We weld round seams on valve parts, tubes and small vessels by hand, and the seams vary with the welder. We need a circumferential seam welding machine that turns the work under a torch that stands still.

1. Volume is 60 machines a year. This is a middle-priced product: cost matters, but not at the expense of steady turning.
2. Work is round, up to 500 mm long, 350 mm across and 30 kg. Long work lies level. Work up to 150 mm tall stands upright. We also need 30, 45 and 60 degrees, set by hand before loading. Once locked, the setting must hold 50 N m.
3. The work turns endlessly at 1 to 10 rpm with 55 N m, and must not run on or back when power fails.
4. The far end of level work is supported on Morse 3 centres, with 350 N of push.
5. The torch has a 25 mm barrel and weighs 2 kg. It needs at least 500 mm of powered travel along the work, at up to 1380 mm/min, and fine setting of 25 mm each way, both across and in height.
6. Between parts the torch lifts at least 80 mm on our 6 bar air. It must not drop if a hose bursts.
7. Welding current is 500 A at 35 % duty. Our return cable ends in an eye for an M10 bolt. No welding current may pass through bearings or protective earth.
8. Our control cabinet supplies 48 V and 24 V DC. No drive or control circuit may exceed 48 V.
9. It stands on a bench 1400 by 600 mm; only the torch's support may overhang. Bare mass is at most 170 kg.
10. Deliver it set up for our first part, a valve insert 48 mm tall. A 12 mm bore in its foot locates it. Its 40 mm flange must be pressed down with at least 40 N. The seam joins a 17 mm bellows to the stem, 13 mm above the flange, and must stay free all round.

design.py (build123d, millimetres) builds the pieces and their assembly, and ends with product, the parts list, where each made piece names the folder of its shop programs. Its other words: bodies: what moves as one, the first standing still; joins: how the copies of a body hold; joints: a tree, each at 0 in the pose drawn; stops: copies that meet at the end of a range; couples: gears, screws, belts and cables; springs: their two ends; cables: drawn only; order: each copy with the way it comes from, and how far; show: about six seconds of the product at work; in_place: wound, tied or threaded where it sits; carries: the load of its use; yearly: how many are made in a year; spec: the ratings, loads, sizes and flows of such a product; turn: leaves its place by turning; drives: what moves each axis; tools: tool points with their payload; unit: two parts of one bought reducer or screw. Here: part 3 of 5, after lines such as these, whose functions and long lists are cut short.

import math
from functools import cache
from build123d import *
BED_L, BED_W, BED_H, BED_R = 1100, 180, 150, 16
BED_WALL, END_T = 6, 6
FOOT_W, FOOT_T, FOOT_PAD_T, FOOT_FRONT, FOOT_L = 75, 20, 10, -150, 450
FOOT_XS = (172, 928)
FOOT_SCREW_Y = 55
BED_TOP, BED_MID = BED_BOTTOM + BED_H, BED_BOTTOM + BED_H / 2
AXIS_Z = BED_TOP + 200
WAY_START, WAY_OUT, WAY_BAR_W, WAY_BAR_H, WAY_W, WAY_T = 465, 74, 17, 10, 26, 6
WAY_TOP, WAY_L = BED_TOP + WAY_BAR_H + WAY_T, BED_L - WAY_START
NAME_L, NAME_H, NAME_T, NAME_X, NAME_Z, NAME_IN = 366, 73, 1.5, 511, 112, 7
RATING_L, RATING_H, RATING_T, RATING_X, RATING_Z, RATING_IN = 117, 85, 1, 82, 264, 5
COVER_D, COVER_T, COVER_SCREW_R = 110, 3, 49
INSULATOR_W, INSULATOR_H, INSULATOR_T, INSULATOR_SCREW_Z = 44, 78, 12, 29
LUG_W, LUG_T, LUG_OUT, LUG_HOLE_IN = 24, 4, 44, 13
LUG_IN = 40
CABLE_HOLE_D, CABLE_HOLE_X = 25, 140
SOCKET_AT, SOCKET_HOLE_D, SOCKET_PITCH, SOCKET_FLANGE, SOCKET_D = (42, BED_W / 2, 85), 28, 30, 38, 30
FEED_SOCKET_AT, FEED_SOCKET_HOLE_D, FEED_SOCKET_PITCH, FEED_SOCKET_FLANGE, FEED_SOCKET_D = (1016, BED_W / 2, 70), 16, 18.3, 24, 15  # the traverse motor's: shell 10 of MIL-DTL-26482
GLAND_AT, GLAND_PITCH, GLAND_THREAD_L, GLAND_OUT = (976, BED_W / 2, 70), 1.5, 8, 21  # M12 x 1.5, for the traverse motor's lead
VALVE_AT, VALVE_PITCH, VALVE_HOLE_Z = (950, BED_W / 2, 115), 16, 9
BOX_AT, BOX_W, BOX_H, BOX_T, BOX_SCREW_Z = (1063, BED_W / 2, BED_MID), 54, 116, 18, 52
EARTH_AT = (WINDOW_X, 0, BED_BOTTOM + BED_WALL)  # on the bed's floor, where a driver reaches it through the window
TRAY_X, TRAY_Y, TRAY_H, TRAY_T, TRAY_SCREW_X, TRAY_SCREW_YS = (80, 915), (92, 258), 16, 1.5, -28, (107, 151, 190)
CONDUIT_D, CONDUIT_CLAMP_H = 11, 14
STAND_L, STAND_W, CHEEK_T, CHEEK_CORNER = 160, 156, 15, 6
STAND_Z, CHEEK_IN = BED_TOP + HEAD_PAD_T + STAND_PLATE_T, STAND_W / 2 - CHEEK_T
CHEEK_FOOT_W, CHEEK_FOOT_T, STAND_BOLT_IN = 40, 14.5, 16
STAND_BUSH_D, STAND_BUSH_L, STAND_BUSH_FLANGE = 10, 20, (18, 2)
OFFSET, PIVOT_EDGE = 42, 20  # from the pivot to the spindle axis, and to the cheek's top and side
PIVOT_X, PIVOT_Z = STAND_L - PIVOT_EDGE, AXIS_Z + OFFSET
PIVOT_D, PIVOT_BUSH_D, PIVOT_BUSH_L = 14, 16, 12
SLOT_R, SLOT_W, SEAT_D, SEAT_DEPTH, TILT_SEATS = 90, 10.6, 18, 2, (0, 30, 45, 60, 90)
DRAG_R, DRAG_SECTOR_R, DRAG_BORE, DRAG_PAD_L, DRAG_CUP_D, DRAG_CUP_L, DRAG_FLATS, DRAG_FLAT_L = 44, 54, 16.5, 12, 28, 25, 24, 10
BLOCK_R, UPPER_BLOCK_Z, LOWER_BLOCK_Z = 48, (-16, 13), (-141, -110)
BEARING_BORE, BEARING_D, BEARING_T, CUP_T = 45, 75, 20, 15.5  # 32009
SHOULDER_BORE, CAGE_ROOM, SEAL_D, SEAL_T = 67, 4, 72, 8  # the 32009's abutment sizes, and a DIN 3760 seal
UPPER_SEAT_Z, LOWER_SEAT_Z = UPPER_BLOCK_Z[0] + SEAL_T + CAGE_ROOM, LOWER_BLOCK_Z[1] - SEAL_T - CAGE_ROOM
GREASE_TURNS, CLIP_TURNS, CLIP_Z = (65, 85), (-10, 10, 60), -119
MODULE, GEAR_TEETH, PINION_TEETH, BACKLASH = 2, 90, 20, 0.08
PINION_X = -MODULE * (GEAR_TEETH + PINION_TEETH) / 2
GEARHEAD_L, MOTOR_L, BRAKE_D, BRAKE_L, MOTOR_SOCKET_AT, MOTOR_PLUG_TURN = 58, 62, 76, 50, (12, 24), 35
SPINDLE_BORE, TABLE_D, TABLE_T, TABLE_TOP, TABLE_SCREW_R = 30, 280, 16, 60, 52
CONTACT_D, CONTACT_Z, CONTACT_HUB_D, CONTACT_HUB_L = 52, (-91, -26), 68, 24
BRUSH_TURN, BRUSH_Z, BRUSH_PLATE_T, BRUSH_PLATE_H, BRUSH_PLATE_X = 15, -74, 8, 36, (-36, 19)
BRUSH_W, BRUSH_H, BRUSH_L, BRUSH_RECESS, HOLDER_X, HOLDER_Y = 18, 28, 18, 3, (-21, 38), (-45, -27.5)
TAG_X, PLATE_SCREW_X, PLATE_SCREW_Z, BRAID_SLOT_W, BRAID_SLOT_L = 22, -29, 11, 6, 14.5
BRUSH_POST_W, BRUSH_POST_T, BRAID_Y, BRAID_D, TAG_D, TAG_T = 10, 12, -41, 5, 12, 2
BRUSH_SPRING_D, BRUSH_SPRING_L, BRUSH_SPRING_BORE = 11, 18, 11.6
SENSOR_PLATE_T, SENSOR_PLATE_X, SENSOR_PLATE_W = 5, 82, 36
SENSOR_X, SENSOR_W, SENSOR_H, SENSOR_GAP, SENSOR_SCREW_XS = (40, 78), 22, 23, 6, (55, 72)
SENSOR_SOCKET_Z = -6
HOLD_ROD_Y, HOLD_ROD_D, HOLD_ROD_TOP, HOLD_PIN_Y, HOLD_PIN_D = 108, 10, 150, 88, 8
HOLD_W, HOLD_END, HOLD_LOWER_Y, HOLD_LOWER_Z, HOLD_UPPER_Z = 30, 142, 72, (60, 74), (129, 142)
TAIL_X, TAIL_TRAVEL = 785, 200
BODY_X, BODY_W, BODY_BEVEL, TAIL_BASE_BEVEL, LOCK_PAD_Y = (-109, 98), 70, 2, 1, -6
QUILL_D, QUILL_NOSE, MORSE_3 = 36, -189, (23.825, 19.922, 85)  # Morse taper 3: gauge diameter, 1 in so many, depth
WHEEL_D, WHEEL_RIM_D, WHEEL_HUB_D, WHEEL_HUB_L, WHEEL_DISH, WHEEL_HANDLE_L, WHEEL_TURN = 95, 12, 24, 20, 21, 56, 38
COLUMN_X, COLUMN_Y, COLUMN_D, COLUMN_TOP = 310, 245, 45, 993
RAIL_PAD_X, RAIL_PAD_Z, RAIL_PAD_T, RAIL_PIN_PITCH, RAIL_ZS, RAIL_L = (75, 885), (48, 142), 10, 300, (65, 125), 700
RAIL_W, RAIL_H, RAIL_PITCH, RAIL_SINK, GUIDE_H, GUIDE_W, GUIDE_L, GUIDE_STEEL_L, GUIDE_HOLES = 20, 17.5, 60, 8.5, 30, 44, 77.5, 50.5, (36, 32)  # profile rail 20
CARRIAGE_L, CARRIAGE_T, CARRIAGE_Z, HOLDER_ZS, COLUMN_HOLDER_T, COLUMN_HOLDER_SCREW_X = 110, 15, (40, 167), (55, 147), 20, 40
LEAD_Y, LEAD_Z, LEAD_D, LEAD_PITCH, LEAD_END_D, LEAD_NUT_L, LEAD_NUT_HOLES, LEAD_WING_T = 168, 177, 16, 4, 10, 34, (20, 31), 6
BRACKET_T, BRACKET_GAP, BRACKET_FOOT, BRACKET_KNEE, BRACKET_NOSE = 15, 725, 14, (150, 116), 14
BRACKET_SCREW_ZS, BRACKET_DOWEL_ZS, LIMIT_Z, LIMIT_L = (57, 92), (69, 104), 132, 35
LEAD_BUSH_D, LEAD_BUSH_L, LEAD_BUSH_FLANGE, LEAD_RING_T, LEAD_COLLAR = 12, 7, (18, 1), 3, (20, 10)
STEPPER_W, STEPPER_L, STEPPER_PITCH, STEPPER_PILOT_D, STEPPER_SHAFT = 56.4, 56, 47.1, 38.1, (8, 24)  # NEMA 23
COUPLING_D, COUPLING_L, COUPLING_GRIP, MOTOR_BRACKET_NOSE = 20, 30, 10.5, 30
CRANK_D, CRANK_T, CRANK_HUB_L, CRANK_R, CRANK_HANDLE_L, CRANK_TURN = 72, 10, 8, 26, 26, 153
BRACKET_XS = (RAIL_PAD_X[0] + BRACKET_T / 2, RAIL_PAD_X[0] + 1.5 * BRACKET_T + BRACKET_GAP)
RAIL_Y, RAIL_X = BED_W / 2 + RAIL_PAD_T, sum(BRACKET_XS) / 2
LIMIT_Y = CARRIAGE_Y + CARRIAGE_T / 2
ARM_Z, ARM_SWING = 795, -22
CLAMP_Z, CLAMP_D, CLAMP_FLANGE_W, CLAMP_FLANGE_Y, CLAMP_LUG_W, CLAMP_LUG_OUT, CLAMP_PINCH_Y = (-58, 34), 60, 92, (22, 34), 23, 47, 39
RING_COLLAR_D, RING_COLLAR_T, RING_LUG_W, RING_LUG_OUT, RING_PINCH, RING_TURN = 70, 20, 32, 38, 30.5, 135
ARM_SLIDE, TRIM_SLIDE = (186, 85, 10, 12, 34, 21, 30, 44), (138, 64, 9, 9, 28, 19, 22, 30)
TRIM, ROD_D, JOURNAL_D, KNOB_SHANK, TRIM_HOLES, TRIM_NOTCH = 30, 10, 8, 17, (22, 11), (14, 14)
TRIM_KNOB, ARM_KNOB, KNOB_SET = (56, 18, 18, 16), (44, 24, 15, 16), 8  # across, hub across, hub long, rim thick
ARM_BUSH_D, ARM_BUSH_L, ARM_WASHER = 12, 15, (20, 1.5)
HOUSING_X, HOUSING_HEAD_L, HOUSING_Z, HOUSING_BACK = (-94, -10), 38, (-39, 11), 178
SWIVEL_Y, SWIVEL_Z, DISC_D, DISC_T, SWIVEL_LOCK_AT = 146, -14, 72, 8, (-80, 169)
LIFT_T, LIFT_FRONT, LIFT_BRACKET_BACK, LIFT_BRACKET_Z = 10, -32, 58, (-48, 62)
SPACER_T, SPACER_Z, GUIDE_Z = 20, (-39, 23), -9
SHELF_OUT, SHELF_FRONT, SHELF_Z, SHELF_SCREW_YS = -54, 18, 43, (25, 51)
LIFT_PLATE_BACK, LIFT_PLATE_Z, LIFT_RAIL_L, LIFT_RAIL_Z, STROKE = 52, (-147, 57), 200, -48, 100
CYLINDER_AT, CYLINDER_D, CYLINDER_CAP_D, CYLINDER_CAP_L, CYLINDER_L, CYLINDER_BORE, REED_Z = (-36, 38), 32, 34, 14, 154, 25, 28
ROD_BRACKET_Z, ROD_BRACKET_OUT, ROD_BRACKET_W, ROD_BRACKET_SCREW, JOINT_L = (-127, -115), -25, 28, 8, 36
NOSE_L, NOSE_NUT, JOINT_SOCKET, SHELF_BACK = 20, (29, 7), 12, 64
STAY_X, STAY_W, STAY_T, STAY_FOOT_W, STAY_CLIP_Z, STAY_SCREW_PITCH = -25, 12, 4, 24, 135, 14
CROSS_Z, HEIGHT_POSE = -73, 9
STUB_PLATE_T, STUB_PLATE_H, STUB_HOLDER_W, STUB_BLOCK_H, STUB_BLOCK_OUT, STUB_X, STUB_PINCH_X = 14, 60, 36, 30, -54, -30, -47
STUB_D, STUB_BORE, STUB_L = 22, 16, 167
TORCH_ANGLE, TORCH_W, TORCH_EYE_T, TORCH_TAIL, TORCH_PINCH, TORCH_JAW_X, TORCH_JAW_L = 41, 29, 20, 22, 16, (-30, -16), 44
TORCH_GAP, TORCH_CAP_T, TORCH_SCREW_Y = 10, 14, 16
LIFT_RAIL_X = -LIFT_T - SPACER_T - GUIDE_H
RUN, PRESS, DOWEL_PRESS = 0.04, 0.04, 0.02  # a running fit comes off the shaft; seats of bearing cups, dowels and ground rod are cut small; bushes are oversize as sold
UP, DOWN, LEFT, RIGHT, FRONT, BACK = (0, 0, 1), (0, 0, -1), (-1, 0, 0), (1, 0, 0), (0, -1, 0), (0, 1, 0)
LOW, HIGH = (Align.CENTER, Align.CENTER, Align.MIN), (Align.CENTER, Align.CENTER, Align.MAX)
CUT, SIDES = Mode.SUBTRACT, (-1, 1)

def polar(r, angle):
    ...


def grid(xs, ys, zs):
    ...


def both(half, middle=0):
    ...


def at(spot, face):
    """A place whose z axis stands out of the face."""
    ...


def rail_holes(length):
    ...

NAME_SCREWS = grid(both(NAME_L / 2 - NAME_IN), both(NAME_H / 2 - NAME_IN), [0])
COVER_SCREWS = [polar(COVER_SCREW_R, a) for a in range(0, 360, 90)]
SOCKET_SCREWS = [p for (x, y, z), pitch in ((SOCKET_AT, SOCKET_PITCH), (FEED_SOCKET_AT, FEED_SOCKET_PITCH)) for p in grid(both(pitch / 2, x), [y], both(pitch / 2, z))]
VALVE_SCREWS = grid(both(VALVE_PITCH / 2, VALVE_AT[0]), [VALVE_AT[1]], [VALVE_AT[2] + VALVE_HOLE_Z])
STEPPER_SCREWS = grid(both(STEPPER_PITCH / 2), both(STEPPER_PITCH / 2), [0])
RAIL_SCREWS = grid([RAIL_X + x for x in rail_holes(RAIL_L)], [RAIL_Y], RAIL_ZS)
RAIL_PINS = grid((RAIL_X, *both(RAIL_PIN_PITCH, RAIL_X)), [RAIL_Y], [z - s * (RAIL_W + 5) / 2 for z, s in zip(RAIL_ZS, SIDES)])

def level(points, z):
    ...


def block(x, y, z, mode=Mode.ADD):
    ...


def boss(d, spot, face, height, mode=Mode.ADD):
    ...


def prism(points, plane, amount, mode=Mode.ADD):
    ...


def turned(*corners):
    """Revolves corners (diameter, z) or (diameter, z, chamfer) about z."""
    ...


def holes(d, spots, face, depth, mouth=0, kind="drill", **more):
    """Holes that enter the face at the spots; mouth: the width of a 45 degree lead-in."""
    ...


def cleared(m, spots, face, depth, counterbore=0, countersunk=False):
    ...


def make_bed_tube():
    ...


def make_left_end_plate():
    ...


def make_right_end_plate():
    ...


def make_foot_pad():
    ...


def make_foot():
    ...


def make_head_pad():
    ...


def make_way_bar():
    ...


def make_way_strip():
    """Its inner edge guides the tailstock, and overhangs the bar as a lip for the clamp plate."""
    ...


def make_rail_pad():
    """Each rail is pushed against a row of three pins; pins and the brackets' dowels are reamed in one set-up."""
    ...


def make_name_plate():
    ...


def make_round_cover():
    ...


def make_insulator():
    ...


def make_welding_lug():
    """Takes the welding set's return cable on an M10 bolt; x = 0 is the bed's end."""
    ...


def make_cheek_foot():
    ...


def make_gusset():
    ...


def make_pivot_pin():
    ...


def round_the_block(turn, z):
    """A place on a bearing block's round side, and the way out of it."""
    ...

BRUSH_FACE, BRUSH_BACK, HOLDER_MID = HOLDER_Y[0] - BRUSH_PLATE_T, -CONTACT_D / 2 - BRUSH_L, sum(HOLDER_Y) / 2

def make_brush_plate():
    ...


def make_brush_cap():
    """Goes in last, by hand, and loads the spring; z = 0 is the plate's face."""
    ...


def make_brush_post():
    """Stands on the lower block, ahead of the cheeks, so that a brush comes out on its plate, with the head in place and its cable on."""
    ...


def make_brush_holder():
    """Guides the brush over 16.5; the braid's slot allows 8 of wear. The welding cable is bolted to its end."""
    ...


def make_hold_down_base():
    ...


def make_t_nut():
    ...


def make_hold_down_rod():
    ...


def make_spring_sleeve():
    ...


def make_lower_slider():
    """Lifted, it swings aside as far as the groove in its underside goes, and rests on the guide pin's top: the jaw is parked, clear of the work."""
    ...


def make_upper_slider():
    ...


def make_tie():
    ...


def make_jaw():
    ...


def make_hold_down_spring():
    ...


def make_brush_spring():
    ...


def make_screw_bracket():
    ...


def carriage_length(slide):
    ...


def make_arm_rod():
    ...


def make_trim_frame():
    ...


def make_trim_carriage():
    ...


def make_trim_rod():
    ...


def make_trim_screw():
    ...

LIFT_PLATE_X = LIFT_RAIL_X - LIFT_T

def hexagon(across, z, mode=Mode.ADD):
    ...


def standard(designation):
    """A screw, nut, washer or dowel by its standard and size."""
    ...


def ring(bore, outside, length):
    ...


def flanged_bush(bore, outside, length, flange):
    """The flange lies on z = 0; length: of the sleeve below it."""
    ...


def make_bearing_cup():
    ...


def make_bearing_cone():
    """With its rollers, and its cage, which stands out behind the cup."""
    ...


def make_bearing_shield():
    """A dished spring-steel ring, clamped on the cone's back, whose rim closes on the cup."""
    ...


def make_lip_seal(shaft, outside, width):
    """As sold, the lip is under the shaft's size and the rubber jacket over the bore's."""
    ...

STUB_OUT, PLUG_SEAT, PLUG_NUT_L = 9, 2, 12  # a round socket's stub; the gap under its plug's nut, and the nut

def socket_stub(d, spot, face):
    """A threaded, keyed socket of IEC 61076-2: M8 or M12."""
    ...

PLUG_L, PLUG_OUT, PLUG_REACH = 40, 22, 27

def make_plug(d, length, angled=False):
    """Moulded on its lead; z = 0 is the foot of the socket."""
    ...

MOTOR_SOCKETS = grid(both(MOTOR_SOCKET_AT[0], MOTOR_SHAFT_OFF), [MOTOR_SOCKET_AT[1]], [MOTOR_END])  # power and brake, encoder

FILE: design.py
def make_brush():
    """A copper braid takes its current to a tag on the holder."""
    braid, tag, half = Vector(0, BRAID_Y), Vector(TAG_X, HOLDER_MID), BRUSH_PLATE_H / 2
    with BuildPart() as brush:
        with BuildSketch(Plane.XZ.offset(-BRUSH_BACK)):
            RectangleRounded(BRUSH_W, BRUSH_H, 3)
        extrude(amount=-BRUSH_L - 3)
        Cylinder(CONTACT_D / 2, 2 * BRUSH_H, mode=CUT)
        boss(BRUSH_SPRING_BORE, (0, BRUSH_BACK, 0), BACK, BRUSH_RECESS, CUT)
        boss(BRAID_D, (0, BRAID_Y, half), DOWN, half - BRUSH_H / 2 + 1)
        with BuildSketch(Plane.XY.offset(half)):
            SlotCenterPoint((tag + braid) / 2, braid, BRAID_D + 1)
            with Locations(tag):
                Circle(TAG_D / 2)
                Circle(3.2, mode=CUT)
        extrude(amount=TAG_T)
    return brush.part


CLIP_BAND, CLIP_W, CLIP_FOOT_T = 2.3, 12, 1.8


def clip_axis(d):
    """Where a loop clamp holds its bundle, seen from its screw."""
    return -d / 2 - 7.5, 0, d / 2 + CLIP_BAND


def make_clip(d):
    x, _, z = clip_axis(d)
    with BuildPart() as clip:
        boss(d + 2 * CLIP_BAND, (x, -CLIP_W / 2, z), BACK, CLIP_W)
        block((x, 0), both(CLIP_W / 2), (0, CLIP_FOOT_T))
        Cylinder(CLIP_W / 2, CLIP_FOOT_T, align=LOW)
        boss(d, (x, -CLIP_W / 2, z), BACK, CLIP_W, CUT)
        Cylinder(2.65, CLIP_FOOT_T, align=LOW, mode=CUT)
    return clip.part


BUNDLE_D = 24


def make_cable_tie():
    with BuildPart() as tie:
        Cylinder(BUNDLE_D / 2 + 1, 3.6)
        block((BUNDLE_D / 2, BUNDLE_D / 2 + 5), both(3), both(2.8))
        Cylinder(BUNDLE_D / 2, 3.6, mode=CUT)
    return tie.part


def make_conduit_clamp():
    front, back, _ = TRAY_SCREW_YS
    with BuildPart() as clamp:
        block(both(7), (front - 6, back + 6), (0, CONDUIT_CLAMP_H))
        with BuildSketch(Plane.YZ):
            with Locations(((front + back) / 2, 0)):
                RectangleRounded(3 * CONDUIT_D, 2 * CONDUIT_D - 0.4, 5)
        extrude(amount=7, both=True, mode=CUT)
        cleared(5, grid([0], (front, back), [CONDUIT_CLAMP_H]), UP, CONDUIT_CLAMP_H)
    return clamp.part


TERMINAL_T, TERMINAL_D, TERMINAL_REACH = 2.6, 13.5, 37


def make_cable_lug():
    with BuildPart() as lug:
        Cylinder(8, TERMINAL_T, align=LOW)
        block((0, 20), both(6), (0, TERMINAL_T))
        boss(TERMINAL_D, (TERMINAL_REACH, 0, TERMINAL_D / 2 + 0.1), LEFT, 19)
        boss(TERMINAL_D - 3, (TERMINAL_REACH, 0, TERMINAL_D / 2 + 0.1), LEFT, 15, CUT)
        Cylinder(4.2, TERMINAL_T, align=LOW, mode=CUT)
    return lug.part


EARTH_TAG_L, EARTH_TAG_T, EARTH_BARREL_D, EARTH_WASHER_T = 16, 1, 4.5, 0.6


def make_earth_tag():
    with BuildPart() as tag:
        Cylinder(4.5, EARTH_TAG_T, align=LOW)
        block((0, 10), both(2), (0, EARTH_TAG_T))
        boss(EARTH_BARREL_D, (EARTH_TAG_L, 0, EARTH_BARREL_D / 2 + 0.1), LEFT, 8)
        boss(3, (EARTH_TAG_L, 0, EARTH_BARREL_D / 2 + 0.1), LEFT, 5, CUT)
        Cylinder(2.65, EARTH_TAG_T, align=LOW, mode=CUT)
    return tag.part

def make_turn_sensor():
    with BuildPart() as sensor:
        block(SENSOR_X, both(SENSOR_W / 2), (-SENSOR_H, 0))
        fillet(sensor.edges().filter_by(Axis.Z), 1.5)
        holes(4, grid(SENSOR_SCREW_XS, [0], [0]), UP, 10)
        socket_stub(8, (SENSOR_X[1], 0, SENSOR_SOCKET_Z), RIGHT)
    return sensor.part


def make_limit_switch():
    """Its face lies on z = 0, half a millimetre inside its bracket; its lock nut is run up."""
    with BuildPart() as switch:
        turned((0, 0), (12, 0, 0.6), (12, LIMIT_L, 1), (0, LIMIT_L))
        hexagon(17, (BRACKET_T - 0.5, BRACKET_T + 3.5))
    return switch.part


def make_stepper_case():
    """The mounting face lies on z = 0."""
    with BuildPart() as case:
        with BuildSketch():
            RectangleRounded(STEPPER_W, STEPPER_W, 3)
        extrude(amount=-STEPPER_L)
        with BuildSketch(Plane.XY.offset(-5)):
            with GridLocations(STEPPER_W, STEPPER_W, 2, 2):
                RectangleRounded(20, 20, 4)
        extrude(amount=-STEPPER_L, mode=CUT)
        boss(STEPPER_PILOT_D - RUN, (0, 0, 0), UP, 1.6)
        boss(STEPPER_SHAFT[0], (0, 0, 1.6), DOWN, 30, CUT)
        holes(5, STEPPER_SCREWS, UP, 5)
    return case.part


def make_stepper_shaft():
    d, length = STEPPER_SHAFT
    with BuildPart() as shaft:
        turned((0, -28.3), (d - RUN, -28.3), (d - RUN, length, 0.5), (0, length))
        block((d / 2 - 0.5, d), both(d), (length - 15, length), CUT)
    return shaft.part


COUPLING_SETS = (COUPLING_GRIP / 2, COUPLING_L - COUPLING_GRIP / 2)


def make_coupling():
    with BuildPart() as coupling:
        Cylinder(COUPLING_D / 2, COUPLING_L, align=LOW)
        for z, face in ((0, DOWN), (COUPLING_L, UP)):
            holes(STEPPER_SHAFT[0], [(0, 0, z)], face, COUPLING_GRIP + 0.5, mouth=0.3)
        holes(4, grid([COUPLING_D / 2], [0], COUPLING_SETS), RIGHT, COUPLING_D / 2)
    return coupling.part


def make_lead_collar():
    d, length = LEAD_COLLAR
    with BuildPart() as collar:
        turned((LEAD_END_D, 0, 0.3), (d, 0, 0.5), (d, length, 0.5), (LEAD_END_D, length, 0.3))
        holes(5, [(d / 2, 0, length / 2)], RIGHT, d / 2)
    return collar.part


TILT_STUD, QUILL_LOCK_STUD, SWIVEL_LOCK_STUD = 40, 70, 60


def make_tilt_lever():
    with BuildPart() as lever:
        turned((0, -TILT_STUD), (10, -TILT_STUD, 1), (10, 0), (18, 0), (18, 6), (23, 6), (19, 32, 1), (11, 32), (11, 30), (9, 30), (8, 32), (0, 32))
        for x, z, wide, thick in ((7, 24, 15, 13), (78, 37, 11, 8)):
            with BuildSketch(Plane((x, 0, z), x_dir=BACK, z_dir=RIGHT)):
                RectangleRounded(wide, thick, 2)
        loft()
    return lever.part


def make_bent_lever(stud, shank, slope):
    """A tapered handle, bent over from the stud's shank."""
    bend, d, length = 10, 8, 62
    with BuildPart() as lever:
        turned((0, -stud), (d, -stud, 0.8), (d, 0), (13, 0), (13, 2), (d, 4), (d, shank), (0, shank))
        with BuildSketch(Plane.XY.offset(shank)):
            Circle(d / 2)
        revolve(axis=Axis((bend, 0, shank), BACK), revolution_arc=90 - slope)
        x, z = polar(bend, 90 + slope)
        along = Vector(math.cos(math.radians(slope)), 0, math.sin(math.radians(slope)))
        with Locations(at((bend + x, 0, shank + z), along)):
            Cone(d / 2, 6.5, length, align=LOW)
        fillet(lever.edges().filter_by(GeomType.CIRCLE).sort_by(Axis.X)[-1], 3)
    return lever.part


def hub(d, length, bore, set_z):
    Cylinder(d / 2, length, align=LOW)
    Cylinder(bore / 2, length, align=LOW, mode=CUT)
    boss(4, (0, 0, set_z), RIGHT, d, CUT)


def make_handwheel():
    r = (WHEEL_D - WHEEL_RIM_D) / 2
    with BuildPart() as wheel:
        with Locations((-r, 0, WHEEL_DISH + 3)):
            Cone(3.5, 6, WHEEL_HANDLE_L - 1, align=LOW)
        fillet(wheel.edges().filter_by(GeomType.CIRCLE).sort_by(Axis.Z)[-1], 3)
        with BuildSketch(Plane.XZ):
            with Locations((r, WHEEL_DISH)):
                RectangleRounded(WHEEL_RIM_D, WHEEL_RIM_D, 5.5)
        revolve(axis=Axis.Z)
        for angle in (60, 180, 300):
            root, tip = Vector(*polar(7, angle), 12), Vector(*polar(r, angle), WHEEL_DISH - 1)
            boss(8, root, tip - root, (tip - root).length)
        hub(WHEEL_HUB_D, WHEEL_HUB_L, 12, KNOB_SET)
    return wheel.part


def make_traverse_wheel():
    top = CRANK_HUB_L + CRANK_T
    with BuildPart() as wheel:
        boss(CRANK_D, (0, 0, CRANK_HUB_L), UP, CRANK_T)
        fillet(wheel.edges().filter_by(GeomType.CIRCLE), 4)
        boss(11, (-CRANK_R, 0, top), UP, CRANK_HANDLE_L)
        boss(5, (-CRANK_R, 0, top + CRANK_HANDLE_L), DOWN, 4, CUT)
        hub(WHEEL_HUB_D, top, LEAD_END_D, CRANK_HUB_L / 2)
    return wheel.part


def make_knob(d, hub_d, hub_l, thick):
    with BuildPart() as knob:
        with BuildSketch(Plane.XY.offset(hub_l)) as outline:
            Circle(d / 2)
            with PolarLocations(0.68 * d, 8, start_angle=22.5):
                Circle(0.23 * d, mode=CUT)
            fillet(outline.vertices(), 0.06 * d)
        extrude(amount=thick - 3)
        with Locations((0, 0, hub_l + thick - 3)):
            Cone(0.44 * d, 0.25 * d, 3, align=LOW)
        hub(hub_d, hub_l, ROD_D, KNOB_SET)
        Cylinder(ROD_D / 2, KNOB_SHANK + 1, align=LOW, mode=CUT)
    return knob.part


def make_grease_nipple():
    with BuildPart() as nipple:
        turned((2, -5.5), (6, -5.5), (6, 0), (6, 3), (4.5, 5), (6.5, 7.5), (4, 10.5), (2, 10.5))
        hexagon(9, (0, 3))
    return nipple.part


def rail_section(length, play):
    w, waist, h = RAIL_W / 2 + play, 7.3 + play, RAIL_H
    half = [(w, -play), (w, 0.45 * h), (waist, 0.58 * h), (waist, 0.68 * h), (w, 0.8 * h), (w, h - 1 + play), (w - 1, h + play)]
    return half + [(-y, z) for y, z in reversed(half)], Plane.YZ.offset(-length / 2), length


def make_rail(length):
    with BuildPart() as rail:
        prism(*rail_section(length, 0))
        with Locations(*grid(rail_holes(length), [0], [RAIL_H])):
            CounterBoreHole(3, 4.75, RAIL_SINK)
    return rail.part


def make_guide_block(length=GUIDE_L):
    with BuildPart() as guide:
        block(both(GUIDE_STEEL_L / 2), both(GUIDE_W / 2), (4.6, GUIDE_H))
        block(both(length / 2), both(GUIDE_W / 2 - 0.7), (4.6, GUIDE_H - 1.3))
        prism(*rail_section(GUIDE_L, 0.1), CUT)
        holes(5, grid(both(GUIDE_HOLES[0] / 2), both(GUIDE_HOLES[1] / 2), [GUIDE_H]), UP, 6)
    return guide.part


END_SEAL_T = 3


def make_guide_end():
    """The end cap that turns the balls round, with its wiper."""
    with BuildPart() as cap:
        block((GUIDE_STEEL_L / 2, GUIDE_L / 2 - END_SEAL_T), both(GUIDE_W / 2 - 0.7), (4.6, GUIDE_H - 1.3))
        block((GUIDE_STEEL_L / 2, GUIDE_L / 2), both(GUIDE_W / 2 - 1.7), (4.6, GUIDE_H - 2.3))
        prism(*rail_section(GUIDE_L, 0.1), CUT)
    return cap.part


LEAD_SPAN = (BRACKET_XS[0] + BRACKET_T / 2, BRACKET_XS[1] - BRACKET_T / 2)  # between the brackets
LEAD_RING_X, LEAD_COLLAR_X = LEAD_SPAN[0] + LEAD_BUSH_FLANGE[1] + 0.05, RAIL_PAD_X[0] - LEAD_BUSH_FLANGE[1] - 0.05 - LEAD_COLLAR[1]
COUPLING_X = RAIL_PAD_X[1] - STEPPER_SHAFT[1] + COUPLING_GRIP - COUPLING_L
CRANK_X = LEAD_COLLAR_X - 1


def make_lead_screw():
    """Its journals lie under the thread's root of 11.5. A ring and a collar locate it in the left bracket; it floats in the right one."""
    start, end, step, last = LEAD_RING_X + LEAD_RING_T, LEAD_SPAN[1] - 3, LEAD_SPAN[1] + BRACKET_T + 2, COUPLING_X + COUPLING_GRIP
    journal, stub, tip = LEAD_END_D - RUN, STEPPER_SHAFT[0] - RUN, CRANK_X - CRANK_HUB_L - CRANK_T
    with BuildPart() as screw:
        turned((0, tip), (journal, tip, 0.5), (journal, start), (LEAD_D - 0.1, start), (LEAD_D - 0.1, end), (journal, end), (journal, step, 0.5), (stub, step), (stub, last, 0.5), (0, last))
        block((4, 6), both(5), both(3, CRANK_X - CRANK_HUB_L / 2), CUT)
        block((3.5, 6), both(5), (COUPLING_X, last), CUT)
    return screw.part


LEAD_NUT_Z = HOLDER_ZS[1] + COLUMN_HOLDER_T


def make_lead_nut():
    with BuildPart() as nut:
        block(both(LEAD_NUT_L / 2), both(10), (0, 2 * (LEAD_Z - LEAD_NUT_Z)))
        block(both(LEAD_NUT_L / 2), both(LEAD_NUT_HOLES[1] / 2 + 5), (0, LEAD_WING_T))
        boss(LEAD_D, (-LEAD_NUT_L / 2, 0, LEAD_Z - LEAD_NUT_Z), RIGHT, LEAD_NUT_L, CUT)
        cleared(5, grid(both(LEAD_NUT_HOLES[0] / 2), both(LEAD_NUT_HOLES[1] / 2), [LEAD_WING_T]), UP, LEAD_WING_T)
    return nut.part


PORT_D, PORT_IN, LOWER_PORT_TURN, ELBOW_OUT, ELBOW_REACH = 9.73, 8, 105, 14, 21  # G1/8
ROD_END = ROD_BRACKET_Z[1] + JOINT_L - JOINT_SOCKET - SHELF_Z - LIFT_T


def make_cylinder_barrel():
    return ring(CYLINDER_BORE, CYLINDER_D, CYLINDER_L - 2 * CYLINDER_CAP_L)


def port(z, turn, toward):
    way = Vector(*polar(1, turn))
    holes(PORT_D, [way * CYLINDER_CAP_D / 2 + Vector(0, 0, z)], way, 8)
    boss(4, way * 9.5 + Vector(0, 0, z), toward, CYLINDER_CAP_L, CUT)


def make_cylinder_nose():
    with BuildPart() as nose:
        turned((10.1, -NOSE_L), (22, -NOSE_L, 1), (22, 0), (CYLINDER_CAP_D, 0, 0.5), (CYLINDER_CAP_D, CYLINDER_CAP_L, 0.5), (10.1, CYLINDER_CAP_L))
        port(PORT_IN, LOWER_PORT_TURN, UP)
    return nose.part


def make_cylinder_cap():
    bottom = CYLINDER_L - CYLINDER_CAP_L
    with BuildPart() as cap:
        turned((0, bottom), (CYLINDER_CAP_D, bottom, 0.5), (CYLINDER_CAP_D, CYLINDER_L, 1), (0, CYLINDER_L))
        port(CYLINDER_L - PORT_IN, 90, DOWN)
    return cap.part


def make_piston_rod():
    bottom, top = CYLINDER_CAP_L, CYLINDER_L - CYLINDER_CAP_L - STROKE - 0.2
    with BuildPart() as rod:
        turned((0, ROD_END), (10, ROD_END, 0.8), (10, bottom), (CYLINDER_BORE - 0.1, bottom), (CYLINDER_BORE - 0.1, top), (0, top))
    return rod.part


def make_floating_joint():
    with BuildPart() as joint:
        turned((0, -10), (8, -10, 0.8), (8, 0), (8, 9), (20, 9, 2), (20, 29, 2), (12, 29), (12, JOINT_L), (0, JOINT_L))
        hexagon(13, (0, 6))
        hexagon(14, (30, JOINT_L))
        holes(10, [(0, 0, JOINT_L)], UP, JOINT_SOCKET + 2)
    return joint.part


def make_nose_nut():
    with BuildPart() as nut:
        hexagon(NOSE_NUT[0], (0, NOSE_NUT[1]))
        Cylinder(11, NOSE_NUT[1], align=LOW, mode=CUT)
    return nut.part


def fitting(d, height):
    turned((0, -6), (PORT_D, -6), (PORT_D, 0), (d, 0), (d, height, 2), (0, height))
    hexagon(13, (0, 5))
    boss(11, (0, 0, ELBOW_OUT), RIGHT, ELBOW_REACH)
    boss(6, (ELBOW_REACH, 0, ELBOW_OUT), LEFT, ELBOW_REACH, CUT)
    boss(4, (0, 0, -6), UP, ELBOW_OUT + 7, CUT)


BRANCH_REACH, PILOT_OUT = 18, 34


def make_elbow():
    """Its branch feeds the check valve's pilot."""
    with BuildPart() as elbow:
        boss(9, (0, 0, ELBOW_OUT), LEFT, BRANCH_REACH)
        fitting(12, ELBOW_OUT + 6)
        boss(4, (0, 0, ELBOW_OUT), LEFT, BRANCH_REACH, CUT)
    return elbow.part


def make_check_valve():
    """Sits in the rod side's port, and lets air out only while the other side is fed: a burst tube leaves the torch up."""
    with BuildPart() as valve:
        boss(9, (0, 0, ELBOW_OUT), UP, PILOT_OUT - ELBOW_OUT)
        fitting(14, ELBOW_OUT + 12)
        boss(4, (0, 0, PILOT_OUT), DOWN, 12, CUT)
    return valve.part


BAND_W, BAND_T = 8, 0.6


def make_switch_band():
    with BuildPart() as band:
        Cylinder(CYLINDER_D / 2 + BAND_T, BAND_W)
        with PolarLocations(CYLINDER_D / 2, 5, start_angle=250, angular_range=90):
            Box(4, 2, 4, mode=CUT)
        Cylinder(CYLINDER_D / 2, BAND_W, mode=CUT)
    return band.part


def make_reed_switch():
    """The band runs through its foot."""
    with BuildPart() as switch:
        block(both(4), (CYLINDER_D / 2 - 1, CYLINDER_D / 2 + 8), both(11))
        Cylinder(CYLINDER_D / 2 + BAND_T, BAND_W, mode=CUT)
        Cylinder(CYLINDER_D / 2, 22, mode=CUT)
    return switch.part


VALVE_T, VALVE_H, VALVE_OUTLETS, VALVE_FITTING_L, VALVE_COIL_END = 18, 27, (-9.5, 9.5), 14, 76
VALVE_X, VALVE_LEAD_AT = (-35, 42), (VALVE_COIL_END - 12, VALVE_T + 9, 0)


def make_valve():
    """With push-in fittings in supply and outlets, and silencers in the exhausts."""
    middle = VALVE_T / 2
    with BuildPart() as valve:
        block(VALVE_X, (0, VALVE_T), both(VALVE_H / 2))
        for x, face in [*[(x, DOWN) for x in VALVE_OUTLETS], (0, UP), (-16, UP), (16, UP)]:
            boss(12, (x, middle, 0), face, VALVE_H / 2 + VALVE_FITTING_L)
            boss(6, (x, middle, face[2] * (VALVE_H / 2 + VALVE_FITTING_L)), -Vector(face), 12, CUT)
        cleared(3, grid(both(VALVE_PITCH / 2), [VALVE_T], [VALVE_HOLE_Z]), BACK, VALVE_T)
    return valve.part


def make_valve_coil():
    with BuildPart() as solenoid:
        block((VALVE_X[1], VALVE_COIL_END), (0.5, VALVE_T + 3), both(12))
        boss(8, VALVE_LEAD_AT, FRONT, 8)
    return solenoid.part


SOCKET_BACK = 12


def make_socket(hole, pitch, flange, d):
    with BuildPart() as socket:
        with BuildSketch():
            RectangleRounded(flange, flange, 3)
        extrude(amount=3)
        turned((0, -SOCKET_BACK), (hole - 1, -SOCKET_BACK), (hole - 1, 0), (d, 0), (d, 16, 0.5), (d - 4, 16), (d - 4, 6), (0, 6))
        block(both(1), (d / 2 - 3.5, d / 2 - 1.5), (6, 15))  # the key
        cleared(3, grid(both(pitch / 2), both(pitch / 2), [3]), UP, 3)
    return socket.part


def make_cable_gland():
    """Its cap closes on the traverse motor's lead, and takes its pull."""
    with BuildPart() as gland:
        turned((0, -GLAND_THREAD_L), (12, -GLAND_THREAD_L, 0.8), (12, 0), (14, 0), (14, GLAND_OUT, 2.5), (0, GLAND_OUT))
        for z in ((0, 4), (8, 15)):
            hexagon(15, z)
        holes(6, [(0, 0, GLAND_OUT)], UP, GLAND_OUT + GLAND_THREAD_L)
    return gland.part


def make_cable_sleeve():
    """Lines the way into the bed; squeezed in its hole, it closes on the leads and takes their pull."""
    length, outside, bore = STAND_Z - BED_TOP + BED_WALL + 1, CABLE_HOLE_D + 1.5, 13.5
    with BuildPart() as sleeve:
        turned((bore, -length, 0.5), (outside, -length, 1.5), (outside, 0), (30, 0), (30, 2), (bore, 2, 1.5))
    return sleeve.part


BOX_PORTS = grid(both(14), [BOX_T], (2, -21, -44))  # limit switch, valve and reed switch; limit switch and two spares


def make_port_cap():
    with BuildPart() as cap:
        turned((12, PLUG_SEAT), (15, PLUG_SEAT, 0.5), (15, PLUG_SEAT + PLUG_NUT_L, 1), (0, PLUG_SEAT + PLUG_NUT_L), (0, STUB_OUT + 0.5), (12, STUB_OUT + 0.5))
    return cap.part


def make_junction_box():
    """Its ports share the 24 V supply; their signals go to the large socket, which takes the cabinet's second cable."""
    trunk = (0, BOX_T, 30)
    with BuildPart() as box:
        block(both(BOX_W / 2), (0, BOX_T), both(BOX_H / 2))
        fillet(box.edges().filter_by(Axis.Y), 4)
        boss(27, trunk, BACK, 18)
        boss(22, Vector(trunk) + (0, 6, 0), BACK, 12, CUT)
        block(both(1), (BOX_T, BOX_T + 16), (39.5, 42))  # the key
        for place in BOX_PORTS:
            socket_stub(12, place, BACK)
        cleared(4, grid([0], [BOX_T], both(BOX_SCREW_Z)), BACK, BOX_T)
    return box.part


# ======== Parts list ========
BLUE, BLACK, BRIGHT, CHROME, ANODISED = "#0a84b8 paint", "blackened steel", "bright steel", "chrome", "#1d1d1f anodised"
S235, S355, C45, DC01, IRON = "mild steel S235", "structural steel S355", "steel C45", "steel DC01", "cast iron"
TOUGH = "alloy steel 42CrMo4"  # quenched and tempered as sold, about 30 HRC
ALUMINIUM, SHEET_ALUMINIUM, BRASS, LAMINATE = "aluminium 6061-T6", "aluminium 5052-H32", "brass C360", "phenolic laminate"
MADE = {  # copies, material, finish
    "Bed tube": (1, S235, BLUE), "Left end plate": (1, S235, BLUE), "Right end plate": (1, S235, BLUE), "Foot pad": (2, S235, BLUE), "Head pad": (1, S235, BLUE),
    "Way bar": (2, S235, BLUE), "Way strip": (2, S355, BRIGHT), "Rail pad": (1, S235, BLUE), "Foot": (2, S235, BLACK), "Stand plate": (1, LAMINATE, BLUE),
    "Name plate": (1, SHEET_ALUMINIUM, "white paint"), "Rating plate": (1, SHEET_ALUMINIUM, "aluminium"), "Round cover": (1, S235, BLACK),
    "Insulator": (1, LAMINATE, "black plastic"), "Welding lug": (1, "copper", "tin"), "Hose tray": (1, DC01, BLUE),
    "Front cheek": (1, S235, BLUE), "Rear cheek": (1, S235, BLUE), "Cheek foot": (2, S235, BLUE), "Gusset": (2, S235, BLUE), "Pivot pin": (2, C45, BLACK),
    "Lock collar": (1, C45, BLACK), "Stop block": (1, C45, BRIGHT), "Drag cup": (1, C45, BLACK), "Drag pad": (1, LAMINATE, "#6b4423 plastic"), "Drag spring": (1, "spring steel", BLACK),
    "Upper block": (1, S235, BLUE), "Lower block": (1, S235, BLUE), "Front side plate": (1, S235, BLUE), "Rear side plate": (1, S235, BLUE), "Motor plate": (1, S235, "zinc steel"),
    "Guard floor": (1, DC01, BLUE), "Guard band": (1, DC01, BLUE), "Spindle": (1, C45, BRIGHT), "Gear": (1, C45, BRIGHT), "Pinion": (1, TOUGH, BRIGHT),
    "Faceplate": (1, C45, "#857b74 steel"), "Contact ring": (1, "copper", "copper"), "Brush plate": (2, LAMINATE, "#d2b93c plastic"), "Brush holder": (2, BRASS, "brass"),
    "Brush post": (2, S235, BLUE), "Brush spring": (2, "stainless steel 304", "stainless steel"), "Brush cap": (2, BRASS, "brass"), "Sensor plate": (1, S235, BLACK),
    "Centre post": (1, C45, BLACK), "Mandrel": (1, C45, BLACK), "Index post": (1, C45, BRIGHT),
    "Hold down base": (2, C45, BLACK), "T nut": (2, C45, BLACK), "Hold down rod": (2, C45, BRIGHT), "Spring sleeve": (2, C45, BRIGHT), "Lower slider": (2, C45, BLACK),
    "Upper slider": (2, C45, BLACK), "Tie": (4, S235, BLACK), "Jaw": (2, BRASS, "brass"), "Hold down spring": (2, "spring steel", BLACK),
    "Tail base": (1, S235, BLUE), "Tail sole": (1, LAMINATE, BLUE), "Clamp boss": (1, LAMINATE, BLUE), "Pedestal": (1, S235, BLUE), "Tail body": (1, S235, BLUE), "Clamp plate": (1, S355, BLACK),
    "Quill": (1, TOUGH, "ground steel"), "Quill nut": (1, "phosphor bronze", "bronze"), "Quill screw": (1, C45, BRIGHT), "Tail cap": (1, IRON, BRIGHT),
    "Lock plug": (1, BRASS, "brass"),
    "Carriage plate": (1, S235, BLACK), "Column holder": (1, S235, BLACK), "Column socket": (1, S235, BLACK), "Screw bracket": (2, S235, BLUE), "Motor bracket": (1, S235, BLUE),
    "Rail cover": (1, S235, "#8d7f76 steel"), "Column": (1, C45, CHROME),
    "Column collar": (1, C45, BLACK), "Column clamp": (1, C45, BLACK), "Arm frame": (1, C45, BLACK), "Arm carriage": (1, IRON, BLACK), "Arm rod": (2, C45, BRIGHT),
    "Arm screw": (1, C45, BRIGHT), "Swivel housing": (1, ALUMINIUM, ANODISED), "Swivel disc": (1, C45, BLACK), "Swivel washer": (1, C45, BLACK),
    "Lift bracket": (1, S235, BLACK), "Lift spacer": (1, ALUMINIUM, ANODISED), "Cylinder shelf": (1, S235, BLACK), "Hose stay": (1, S235, BLACK), "Lift plate": (1, S235, BLACK),
    "Rod bracket": (1, S235, BLACK), "Trim frame": (2, C45, BLACK), "Trim carriage": (2, IRON, BLACK), "Trim rod": (4, C45, BRIGHT), "Trim screw": (2, C45, BRIGHT),
    "Stub holder": (1, C45, BLACK), "Stub": (1, "stainless steel 304", "stainless steel"), "Torch clamp": (1, ALUMINIUM, "aluminium"), "Torch cap": (1, ALUMINIUM, "aluminium"),
}
FASTENERS = {  # copies, designation; those in the head (save its terminals, which have spring washers), on turning shafts and in the lift get thread locker, as does the cylinder's nose
    "Foot screw": (4, "ISO4762 M8x20"), "Name plate screw": (4, "ISO7045 M4x8"), "Rating plate screw": (4, "ISO7380 M3x6"), "Cover screw": (4, "ISO7380 M4x8"),
    "Insulator screw": (2, "ISO4762 M6x25"), "Insulator washer": (4, "ISO7089 M6"), "Insulator nut": (2, "ISO4032 M6"), "Lug pin": (1, "ISO2338 4x40"), "Lug screw": (1, "ISO4762 M8x20"), "Lug nut": (1, "ISO4032 M8"),
    "Socket screw": (len(SOCKET_SCREWS), "ISO4762 M3x10"), "Earth stud": (1, "ISO4762 M5x8"), "Valve screw": (2, "ISO4762 M3x25"), "Tail stop": (2, "ISO4762 M6x8"),
    "Box screw": (2, "ISO4762 M4x25"), "Tray screw": (4, "ISO7380 M5x10"), "Conduit clamp screw": (2, "ISO4762 M5x25"),
    "Stand bolt": (4, "ISO4762 M8x45"), "Stand washer": (4, "ISO7089 M8"), "Stand dowel": (6, "ISO2338 6x22"), "Pivot screw": (6, "cross-recessed countersunk screw ISO7046 M4x16"),
    "Stop screw": (1, "ISO4762 M6x20"), "Stop nut": (1, "ISO4032 M6"), "Stop block screw": (1, "ISO4762 M6x16"), "Lock collar screw": (1, "ISO4026 M4x8"),
    "Nose screw": (2, "ISO7380 M5x45"), "Deck screw": (2, "ISO7380 M5x20"), "Deck dowel": (2, "ISO2338 4x20"), "Motor screw": (4, "ISO4762 M6x65"),
    "Pinion screw": (1, "ISO7380 M6x12"), "Pinion washer": (1, "extra large washer ISO7094 M6"), "Table screw": (4, "ISO4762 M8x25"), "Gear dowel": (1, "ISO2338 6x16"), "Gear screw": (2, "ISO4762 M5x10"),
    "Ring screw": (2, "ISO4762 M5x16"), "Target screw": (1, "ISO4762 M4x6"), "Brush plate screw": (4, "ISO10642 M5x20"), "Holder screw": (4, "ISO4762 M4x16"), "Terminal screw": (2, "ISO4762 M8x16"),
    "Tag screw": (2, "ISO4762 M6x10"), "Clip screw": (3, "ISO7380 M5x8"), "Rod nut": (1, "ISO4035 M10x1.25"),
    "Sensor screw": (2, "ISO4762 M4x20"), "Sensor washer": (2, "ISO7089 M4"),
    "Post screw": (4, "ISO4762 M5x16"), "Mandrel nut": (1, "ISO4035 M20"), "Hold down screw": (8, "ISO4762 M4x16"), "T nut screw": (2, "ISO4762 M5x30"),
    "Guide pin": (2, "ISO2338 8x65"), "Tie screw": (8, "ISO7380 M4x10"), "Jaw screw": (4, "ISO4762 M4x12"), "Sleeve screw": (2, "ISO4762 M5x10"), "Sleeve washer": (2, "large washer ISO7093 M5"),
    "Sole screw": (4, "ISO4762 M5x12"), "Sole dowel": (2, "ISO2338 6x16"), "Tail washer": (1, "ISO7089 M10"),
    "Tail clamp bolt": (1, "ISO4762 M10x40"), "Tail cap screw": (4, "ISO4762 M5x16"), "Quill key": (1, "dog point set screw with nylon locking patch ISO4028 M8x20"), "Wheel set screw": (2, "ISO4026 M4x6"),
    "Rail pin": (len(RAIL_PINS), "ISO2338 5x12"), "Rail screw": (len(RAIL_SCREWS), "ISO4762 M5x16"), "Carriage screw": (8, "ISO4762 M5x12"), "Column holder screw": (4, "ISO4762 M8x20"), "Column pinch screw": (2, "ISO4762 M6x25"),
    "Lead nut screw": (4, "ISO4762 M5x12"), "Bracket screw": (6, "ISO4762 M6x20"), "Bracket dowel": (6, "ISO2338 5x20"), "Rail cover screw": (4, "ISO7380 M5x12"),
    "Lead collar screw": (1, "ISO4026 M5x5"), "Coupling screw": (2, "ISO4026 M4x6"), "Traverse motor screw": (4, "ISO4762 M4x16"),
    "Collar screw": (1, "ISO4762 M6x20"), "Clamp screw": (2, "ISO4762 M6x25"), "Clamp washer": (2, "ISO7089 M6"), "Jack screw": (1, "ISO4762 M6x16"), "Arm frame screw": (4, "ISO4762 M6x10"),
    "Rod screw": (12, "ISO4762 M5x10"), "Rod washer": (12, "large washer ISO7093 M5"), "End screw": (3, "ISO4762 M4x8"), "End washer": (3, "large washer ISO7093 M4"), "Knob set screw": (3, "ISO4026 M4x5"),
    "Housing screw": (4, "ISO4762 M6x25"), "Swivel stop": (1, "ISO4762 M4x8"), "Disc screw": (3, "ISO10642 M6x16"), "Swivel screw": (1, "ISO4762 M8x16"),
    "Swivel nut": (1, "ISO4032 M8"), "Keeper screw": (1, "ISO4762 M5x8"), "Stay screw": (2, "ISO4762 M4x10"), "Hose clip screw": (1, "ISO7380 M5x6"),
    "Lift guide screw": (4, "ISO4762 M5x30"), "Shelf screw": (2, "ISO4762 M5x12"), "Lift rail screw": (4, "ISO4762 M5x16"), "Rod bracket screw": (2, "ISO4762 M5x12"),
    "Trim frame screw": (8, "ISO4762 M5x12"), "Stub holder screw": (4, "ISO4762 M5x20"), "Stub pinch screw": (1, "ISO4762 M6x25"), "Stub pinch washer": (1, "ISO7089 M6"),
    "Torch pinch screw": (1, "ISO4762 M5x25"), "Torch cap screw": (2, "ISO4762 M6x35"),
}


def fastener(name):
    return standard(FASTENERS[name][1])


# ======== Where the groups stand ========
HEAD = Pos(PIVOT_X + OFFSET, 0, PIVOT_Z)
TABLE = HEAD * Pos(0, 0, TABLE_TOP)
MOTOR = HEAD * Pos(PINION_X, 0, UPPER_BLOCK_Z[1])
PINION = HEAD * Pos(PINION_X, 0, 0) * Rot(0, 0, 180 / PINION_TEETH)
MOTOR_SHAFT = PINION * Pos(0, 0, UPPER_BLOCK_Z[1])
MOTOR_PLUGS = [MOTOR * Plane(p, x_dir=(*polar(1, MOTOR_PLUG_TURN), 0), z_dir=DOWN).location for p in MOTOR_SOCKETS]
CUPS = [HEAD * Pos(0, 0, UPPER_SEAT_Z), HEAD * Pos(0, 0, LOWER_SEAT_Z) * Rot(180, 0, 0)]
BRUSHES = [HEAD * Pos(0, 0, BRUSH_Z) * Rot(a, 0, 0) * Rot(0, 0, BRUSH_TURN) for a in (0, 180)]
BRUSH_TAGS = [side * Pos(TAG_X, HOLDER_MID, BRUSH_PLATE_H / 2 + TAG_T) for side in BRUSHES]
SENSOR_PLATE_Z = UPPER_BLOCK_Z[0] - SENSOR_PLATE_T
SENSOR = HEAD * Pos(0, 0, SENSOR_PLATE_Z - SENSOR_GAP)
SENSOR_PLUG = SENSOR * at((SENSOR_X[1], 0, SENSOR_SOCKET_Z), RIGHT)
HEAD_LUGS = [side * Plane((HOLDER_X[1], HOLDER_MID, 0), x_dir=down, z_dir=RIGHT).location for side, down in zip(BRUSHES, (DOWN, UP))]
CLIPS = [HEAD * Plane(round_the_block(turn, CLIP_Z)[0], x_dir=(*polar(s, turn + 90), 0), z_dir=(*polar(1, turn), 0)).location for turn, s in zip(CLIP_TURNS, (1, -1, 1))]
HOLD_DOWNS = [TABLE * Rot(0, 0, a) for a in (180, 0)]
BED_END = Plane((0, 0, BED_MID), x_dir=FRONT, z_dir=LEFT).location
FLAT = Plane.XZ.location  # stands a flat piece up, facing the front
LUG = Pos(0, LUG_T / 2, BED_MID) * FLAT
BED_LUGS = [LUG * Pos(LUG_IN - LUG_HOLE_IN, 0, LUG_T) * Rot(0, 0, 45), LUG * Pos(LUG_IN - LUG_HOLE_IN, 0, 0) * Rot(180, 0, 0)]
EARTH = Pos(EARTH_AT) * Rot(0, 0, 90)
BOX_PLUGS, BOX_CAPS = ([Pos(BOX_AT) * at(p, BACK) for p in ports] for ports in (BOX_PORTS[:4], BOX_PORTS[4:]))
CONDUIT_CLAMP = Pos(FOOT_XS[1] + TRAY_SCREW_X, 0, FOOT_T + TRAY_T)
NAME = Pos(NAME_X, -BED_W / 2, NAME_Z) * FLAT
RATING = Pos(RATING_X, -STAND_W / 2, RATING_Z) * FLAT
PIVOTS = [Plane((PIVOT_X, s * STAND_W / 2, PIVOT_Z), x_dir=RIGHT, z_dir=(0, s, 0)).location for s in SIDES]
TILT_LOCK = Pos(PIVOT_X, SEAT_DEPTH - STAND_W / 2, PIVOT_Z - SLOT_R) * FLAT
DRAG = at((PIVOT_X, STAND_W / 2, PIVOT_Z - DRAG_R), BACK)
TAIL = Pos(TAIL_X, 0, AXIS_Z)
QUILL = TAIL * Plane((QUILL_NOSE, 0, 0), x_dir=UP, z_dir=RIGHT).location
QUILL_SCREW = TAIL * Plane((0, 0, 0), x_dir=(0, *polar(1, 180 - WHEEL_TURN)), z_dir=RIGHT).location
TAIL_CAP = TAIL * Plane.YZ.offset(BODY_X[1]).location
COLUMN = Pos(COLUMN_X, COLUMN_Y, 0)
LEAD = Plane((0, LEAD_Y, LEAD_Z), x_dir=(0, *polar(-1, CRANK_TURN)), z_dir=RIGHT).location
CRANK = LEAD * Pos(0, 0, CRANK_X) * Rot(180, 0, 0)
STEPPER = Plane((RAIL_PAD_X[1], LEAD_Y, LEAD_Z), x_dir=UP, z_dir=LEFT).location
LIMITS = [Plane((x + s * 0.5, LIMIT_Y, LIMIT_Z), x_dir=UP, z_dir=(s, 0, 0)).location for x, s in zip(LEAD_SPAN, SIDES)]
ARM = COLUMN * Pos(0, 0, ARM_Z) * Rot(0, 0, ARM_SWING)
RING_COLLAR = ARM * Pos(0, 0, CLAMP_Z[0] - RING_COLLAR_T) * Rot(0, 0, RING_TURN)

LIFT = ARM * Pos(HOUSING_X[0] - DISC_T, SWIVEL_Y, SWIVEL_Z)
DISC = LIFT * Plane.YZ.location
LIFT_GUIDE = LIFT * Plane((LIFT_RAIL_X, 0, GUIDE_Z), x_dir=UP, z_dir=RIGHT).location
LIFT_RAIL = LIFT_GUIDE * Pos(LIFT_RAIL_Z - GUIDE_Z, 0, 0)
CYLINDER = LIFT * Pos(*CYLINDER_AT, SHELF_Z + LIFT_T)
ELBOWS = [CYLINDER * Plane((*polar(CYLINDER_CAP_D / 2, turn), z), x_dir=UP, z_dir=(*polar(1, turn), 0)).location for z, turn in ((PORT_IN, LOWER_PORT_TURN), (CYLINDER_L - PORT_IN, 90))]
HOSE_CLIP = LIFT * Plane((STAY_X, SHELF_BACK + STAY_T, STAY_CLIP_Z), x_dir=RIGHT, z_dir=BACK).location
CABLE_TIES = [ARM * Plane(p, x_dir=Vector(along).cross(Vector(FRONT)), z_dir=along).location for p, along in (((-6, 7, 211), (-0.55, 0.65, 1)), ((-98, 146, 233), (-1, 1.5, -0.35)))]
ARM_FRAME = ARM * Plane((0, CLAMP_FLANGE_Y[1], 0), x_dir=RIGHT, z_dir=BACK).location
CROSS_FRAME = LIFT * Plane((LIFT_PLATE_X, 0, CROSS_Z), x_dir=BACK, z_dir=LEFT).location
HEIGHT_FRAME = LIFT * Plane((LIFT_PLATE_X - TRIM_SLIDE[7], 0, CROSS_Z), x_dir=DOWN, z_dir=LEFT).location
TRIM_FRAMES = [CROSS_FRAME, HEIGHT_FRAME]
SLIDES = [(ARM_FRAME, ARM_SLIDE), (CROSS_FRAME, TRIM_SLIDE), (HEIGHT_FRAME, TRIM_SLIDE)]
SCREW_AXES = [frame * Plane((0, 0, slide[5]), x_dir=UP, z_dir=RIGHT).location for frame, slide in SLIDES]
ROD_AXES = [[axis * Pos(0, y, 0) for y in both(slide[6])] for axis, (_, slide) in zip(SCREW_AXES, SLIDES)]
ROD_ENDS = [rod * Rot(a, 0, 0) * Pos(0, 0, slide[0] / 2) for rods, (_, slide) in zip(ROD_AXES, SLIDES) for a in (0, 180) for rod in rods]
KNOBS = [axis * Rot(180, 0, 0) * Pos(0, 0, slide[0] / 2 + washer) for axis, (_, slide), washer in zip(SCREW_AXES, SLIDES, (ARM_WASHER[1], 0, 0))]
ARM_BUSHES = [rod * Rot(a, 0, 0) * Pos(0, 0, carriage_length(ARM_SLIDE) / 2 - 0.5 - ARM_BUSH_L) for a in (0, 180) for rod in ROD_AXES[0]]
SCREW_ENDS = [axis * Pos(0, 0, slide[0] / 2 + 0.1) for axis, (_, slide) in zip(SCREW_AXES, SLIDES)]
STUB_HOLDER = LIFT * Pos(LIFT_PLATE_X - 2 * TRIM_SLIDE[7], 0, CROSS_Z - HEIGHT_POSE)
TORCH = STUB_HOLDER * Pos(STUB_X, STUB_HOLDER_W / 2 - STUB_L + 3 + TORCH_EYE_T / 2, 0) * Rot(0, -TORCH_ANGLE, 0)
TORCH_CAP = TORCH * Pos(TORCH_JAW_X[0] - TORCH_GAP, 0, 0)

if __name__ == "__main__":
    foot_pad, foot, way_bar, way_strip, cheek_foot, gusset, pivot_pin = make_foot_pad(), make_foot(), make_way_bar(), make_way_strip(), make_cheek_foot(), make_gusset(), make_pivot_pin()
    cup, cone, brush_plate, brush_holder, brush, brush_spring = make_bearing_cup(), make_bearing_cone(), make_brush_plate(), make_brush_holder(), make_brush(), make_brush_spring()
    hold_base, t_nut, hold_rod, sleeve, lower_slider, upper_slider = make_hold_down_base(), make_t_nut(), make_hold_down_rod(), make_spring_sleeve(), make_lower_slider(), make_upper_slider()
    tie, jaw, hold_spring, rail, guide, bracket = make_tie(), make_jaw(), make_hold_down_spring(), make_rail(RAIL_L), make_guide_block(), make_screw_bracket()
    arm_rod, trim_frame, trim_carriage, trim_rod, trim_screw, trim_knob = make_arm_rod(), make_trim_frame(), make_trim_carriage(), make_trim_rod(), make_trim_screw(), make_knob(*TRIM_KNOB)
    pivot_bush, arm_bush, spacer, spring_washer, tag_washer = ring(PIVOT_D, PIVOT_BUSH_D, PIVOT_BUSH_L), ring(ROD_D, ARM_BUSH_D, ARM_BUSH_L), ring(4.3, 8, SENSOR_GAP), ring(8.1, 14.8, 2), ring(6.1, 11.8, 1.6)
    lead_bush, stand_bush = flanged_bush(LEAD_END_D, LEAD_BUSH_D, LEAD_BUSH_L - LEAD_BUSH_FLANGE[1], LEAD_BUSH_FLANGE), flanged_bush(8.2, STAND_BUSH_D, STAND_BUSH_L, STAND_BUSH_FLANGE)
    seal, shield, nipple, brush_cap, cable_lug, cable_clip = make_lip_seal(BEARING_BORE, SEAL_D, SEAL_T), make_bearing_shield(), make_grease_nipple(), make_brush_cap(), make_cable_lug(), make_clip(13)
    box_plug, box_cap, motor_plug, limit_switch, cable_tie = make_plug(12, PLUG_L), make_port_cap(), make_plug(12, PLUG_OUT + 7, angled=True), make_limit_switch(), make_cable_tie()
    rails = [Plane((0, RAIL_Y, z), x_dir=RIGHT, z_dir=BACK).location for z in RAIL_ZS]
    ties = [hold * Plane((s * HOLD_W / 2, HOLD_ROD_Y, 0), x_dir=(0, s, 0), z_dir=(s, 0, 0)).location for s in SIDES for hold in HOLD_DOWNS]
    brush_post, end_cap, foot_top = make_brush_post(), make_guide_end(), STAND_Z + CHEEK_FOOT_T
    assembly = Compound(children=[
        Pos() * make_bed_tube(),  # Bed tube-1
        BED_END * Pos(0, 0, -END_T) * make_left_end_plate(),  # Left end plate-1
        BED_END * Pos(0, 0, -BED_L) * make_right_end_plate(),  # Right end plate-1
        *[Pos(x, 0, FOOT_T) * foot_pad for x in FOOT_XS],  # Foot pad
        Pos(0, 0, BED_TOP) * make_head_pad(),  # Head pad-1
        *[Pos(WAY_START, y, BED_TOP) * way_bar for y in both(WAY_OUT - WAY_BAR_W / 2)],  # Way bar
        *[Pos(WAY_START, y, WAY_TOP - WAY_T) * way_strip for y in both(WAY_OUT - WAY_W / 2)],  # Way strip
        Pos() * make_rail_pad(),  # Rail pad-1
        *[Pos(x, 0, 0) * foot for x in FOOT_XS],  # Foot
        *[at(p, DOWN) * fastener("Foot screw") for p in grid(FOOT_XS, both(FOOT_SCREW_Y), [8.5])],  # Foot screw
        NAME * make_name_plate(),  # Name plate-1
        *[NAME * Pos(p) * fastener("Name plate screw") for p in level(NAME_SCREWS, NAME_T)],  # Name plate screw
        BED_END * make_round_cover(),  # Round cover-1
        *[BED_END * Pos(p) * fastener("Cover screw") for p in level(COVER_SCREWS, COVER_T)],  # Cover screw
        BED_END * Pos(0, 0, COVER_T) * make_insulator(),  # Insulator-1
        *[BED_END * Pos(0, z, out) * fastener("Insulator washer") for out in (COVER_T + INSULATOR_T, -1.6) for z in both(INSULATOR_SCREW_Z)],  # Insulator washer
        *[BED_END * at((0, z, -1.6), DOWN) * fastener("Insulator nut") for z in both(INSULATOR_SCREW_Z)],  # Insulator nut
        *[BED_END * Pos(0, z, COVER_T + INSULATOR_T + 1.6) * fastener("Insulator screw") for z in both(INSULATOR_SCREW_Z)],  # Insulator screw
        LUG * make_welding_lug(),  # Welding lug-1
        at((-COVER_T - INSULATOR_T / 2, -20, BED_MID), BACK) * fastener("Lug pin"),  # Lug pin-1
        *[place * cable_lug for place in BED_LUGS],  # Bed cable lug
        BED_LUGS[0] * Pos(0, 0, TERMINAL_T) * fastener("Lug screw"),  # Lug screw-1
        BED_LUGS[1] * Pos(0, 0, TERMINAL_T) * spring_washer,  # Lug washer-1
        BED_LUGS[1] * Pos(0, 0, TERMINAL_T + 2) * fastener("Lug nut"),  # Lug nut-1
        Plane(SOCKET_AT, x_dir=RIGHT, z_dir=BACK).location * make_socket(SOCKET_HOLE_D, SOCKET_PITCH, SOCKET_FLANGE, SOCKET_D),  # Control socket-1
        Plane(FEED_SOCKET_AT, x_dir=RIGHT, z_dir=BACK).location * make_socket(FEED_SOCKET_HOLE_D, FEED_SOCKET_PITCH, FEED_SOCKET_FLANGE, FEED_SOCKET_D),  # Traverse socket-1
        at(GLAND_AT, BACK) * make_cable_gland(),  # Cable gland-1
        *[at(p, BACK) * Pos(0, 0, 3) * fastener("Socket screw") for p in SOCKET_SCREWS],  # Socket screw
        EARTH * make_earth_tag(),  # Earth tag-1
        EARTH * Pos(0, 0, EARTH_TAG_T) * ring(5.3, 10, EARTH_WASHER_T),  # Earth washer-1
        EARTH * Pos(0, 0, EARTH_TAG_T + EARTH_WASHER_T) * fastener("Earth stud"),  # Earth stud-1
        Pos(VALVE_AT) * make_valve(),  # Lift valve-1
        Pos(VALVE_AT) * make_valve_coil(),  # Lift valve coil-1
        *[at(p, BACK) * Pos(0, 0, VALVE_T) * fastener("Valve screw") for p in VALVE_SCREWS],  # Valve screw
        Pos(BOX_AT) * make_junction_box(),  # Junction box-1
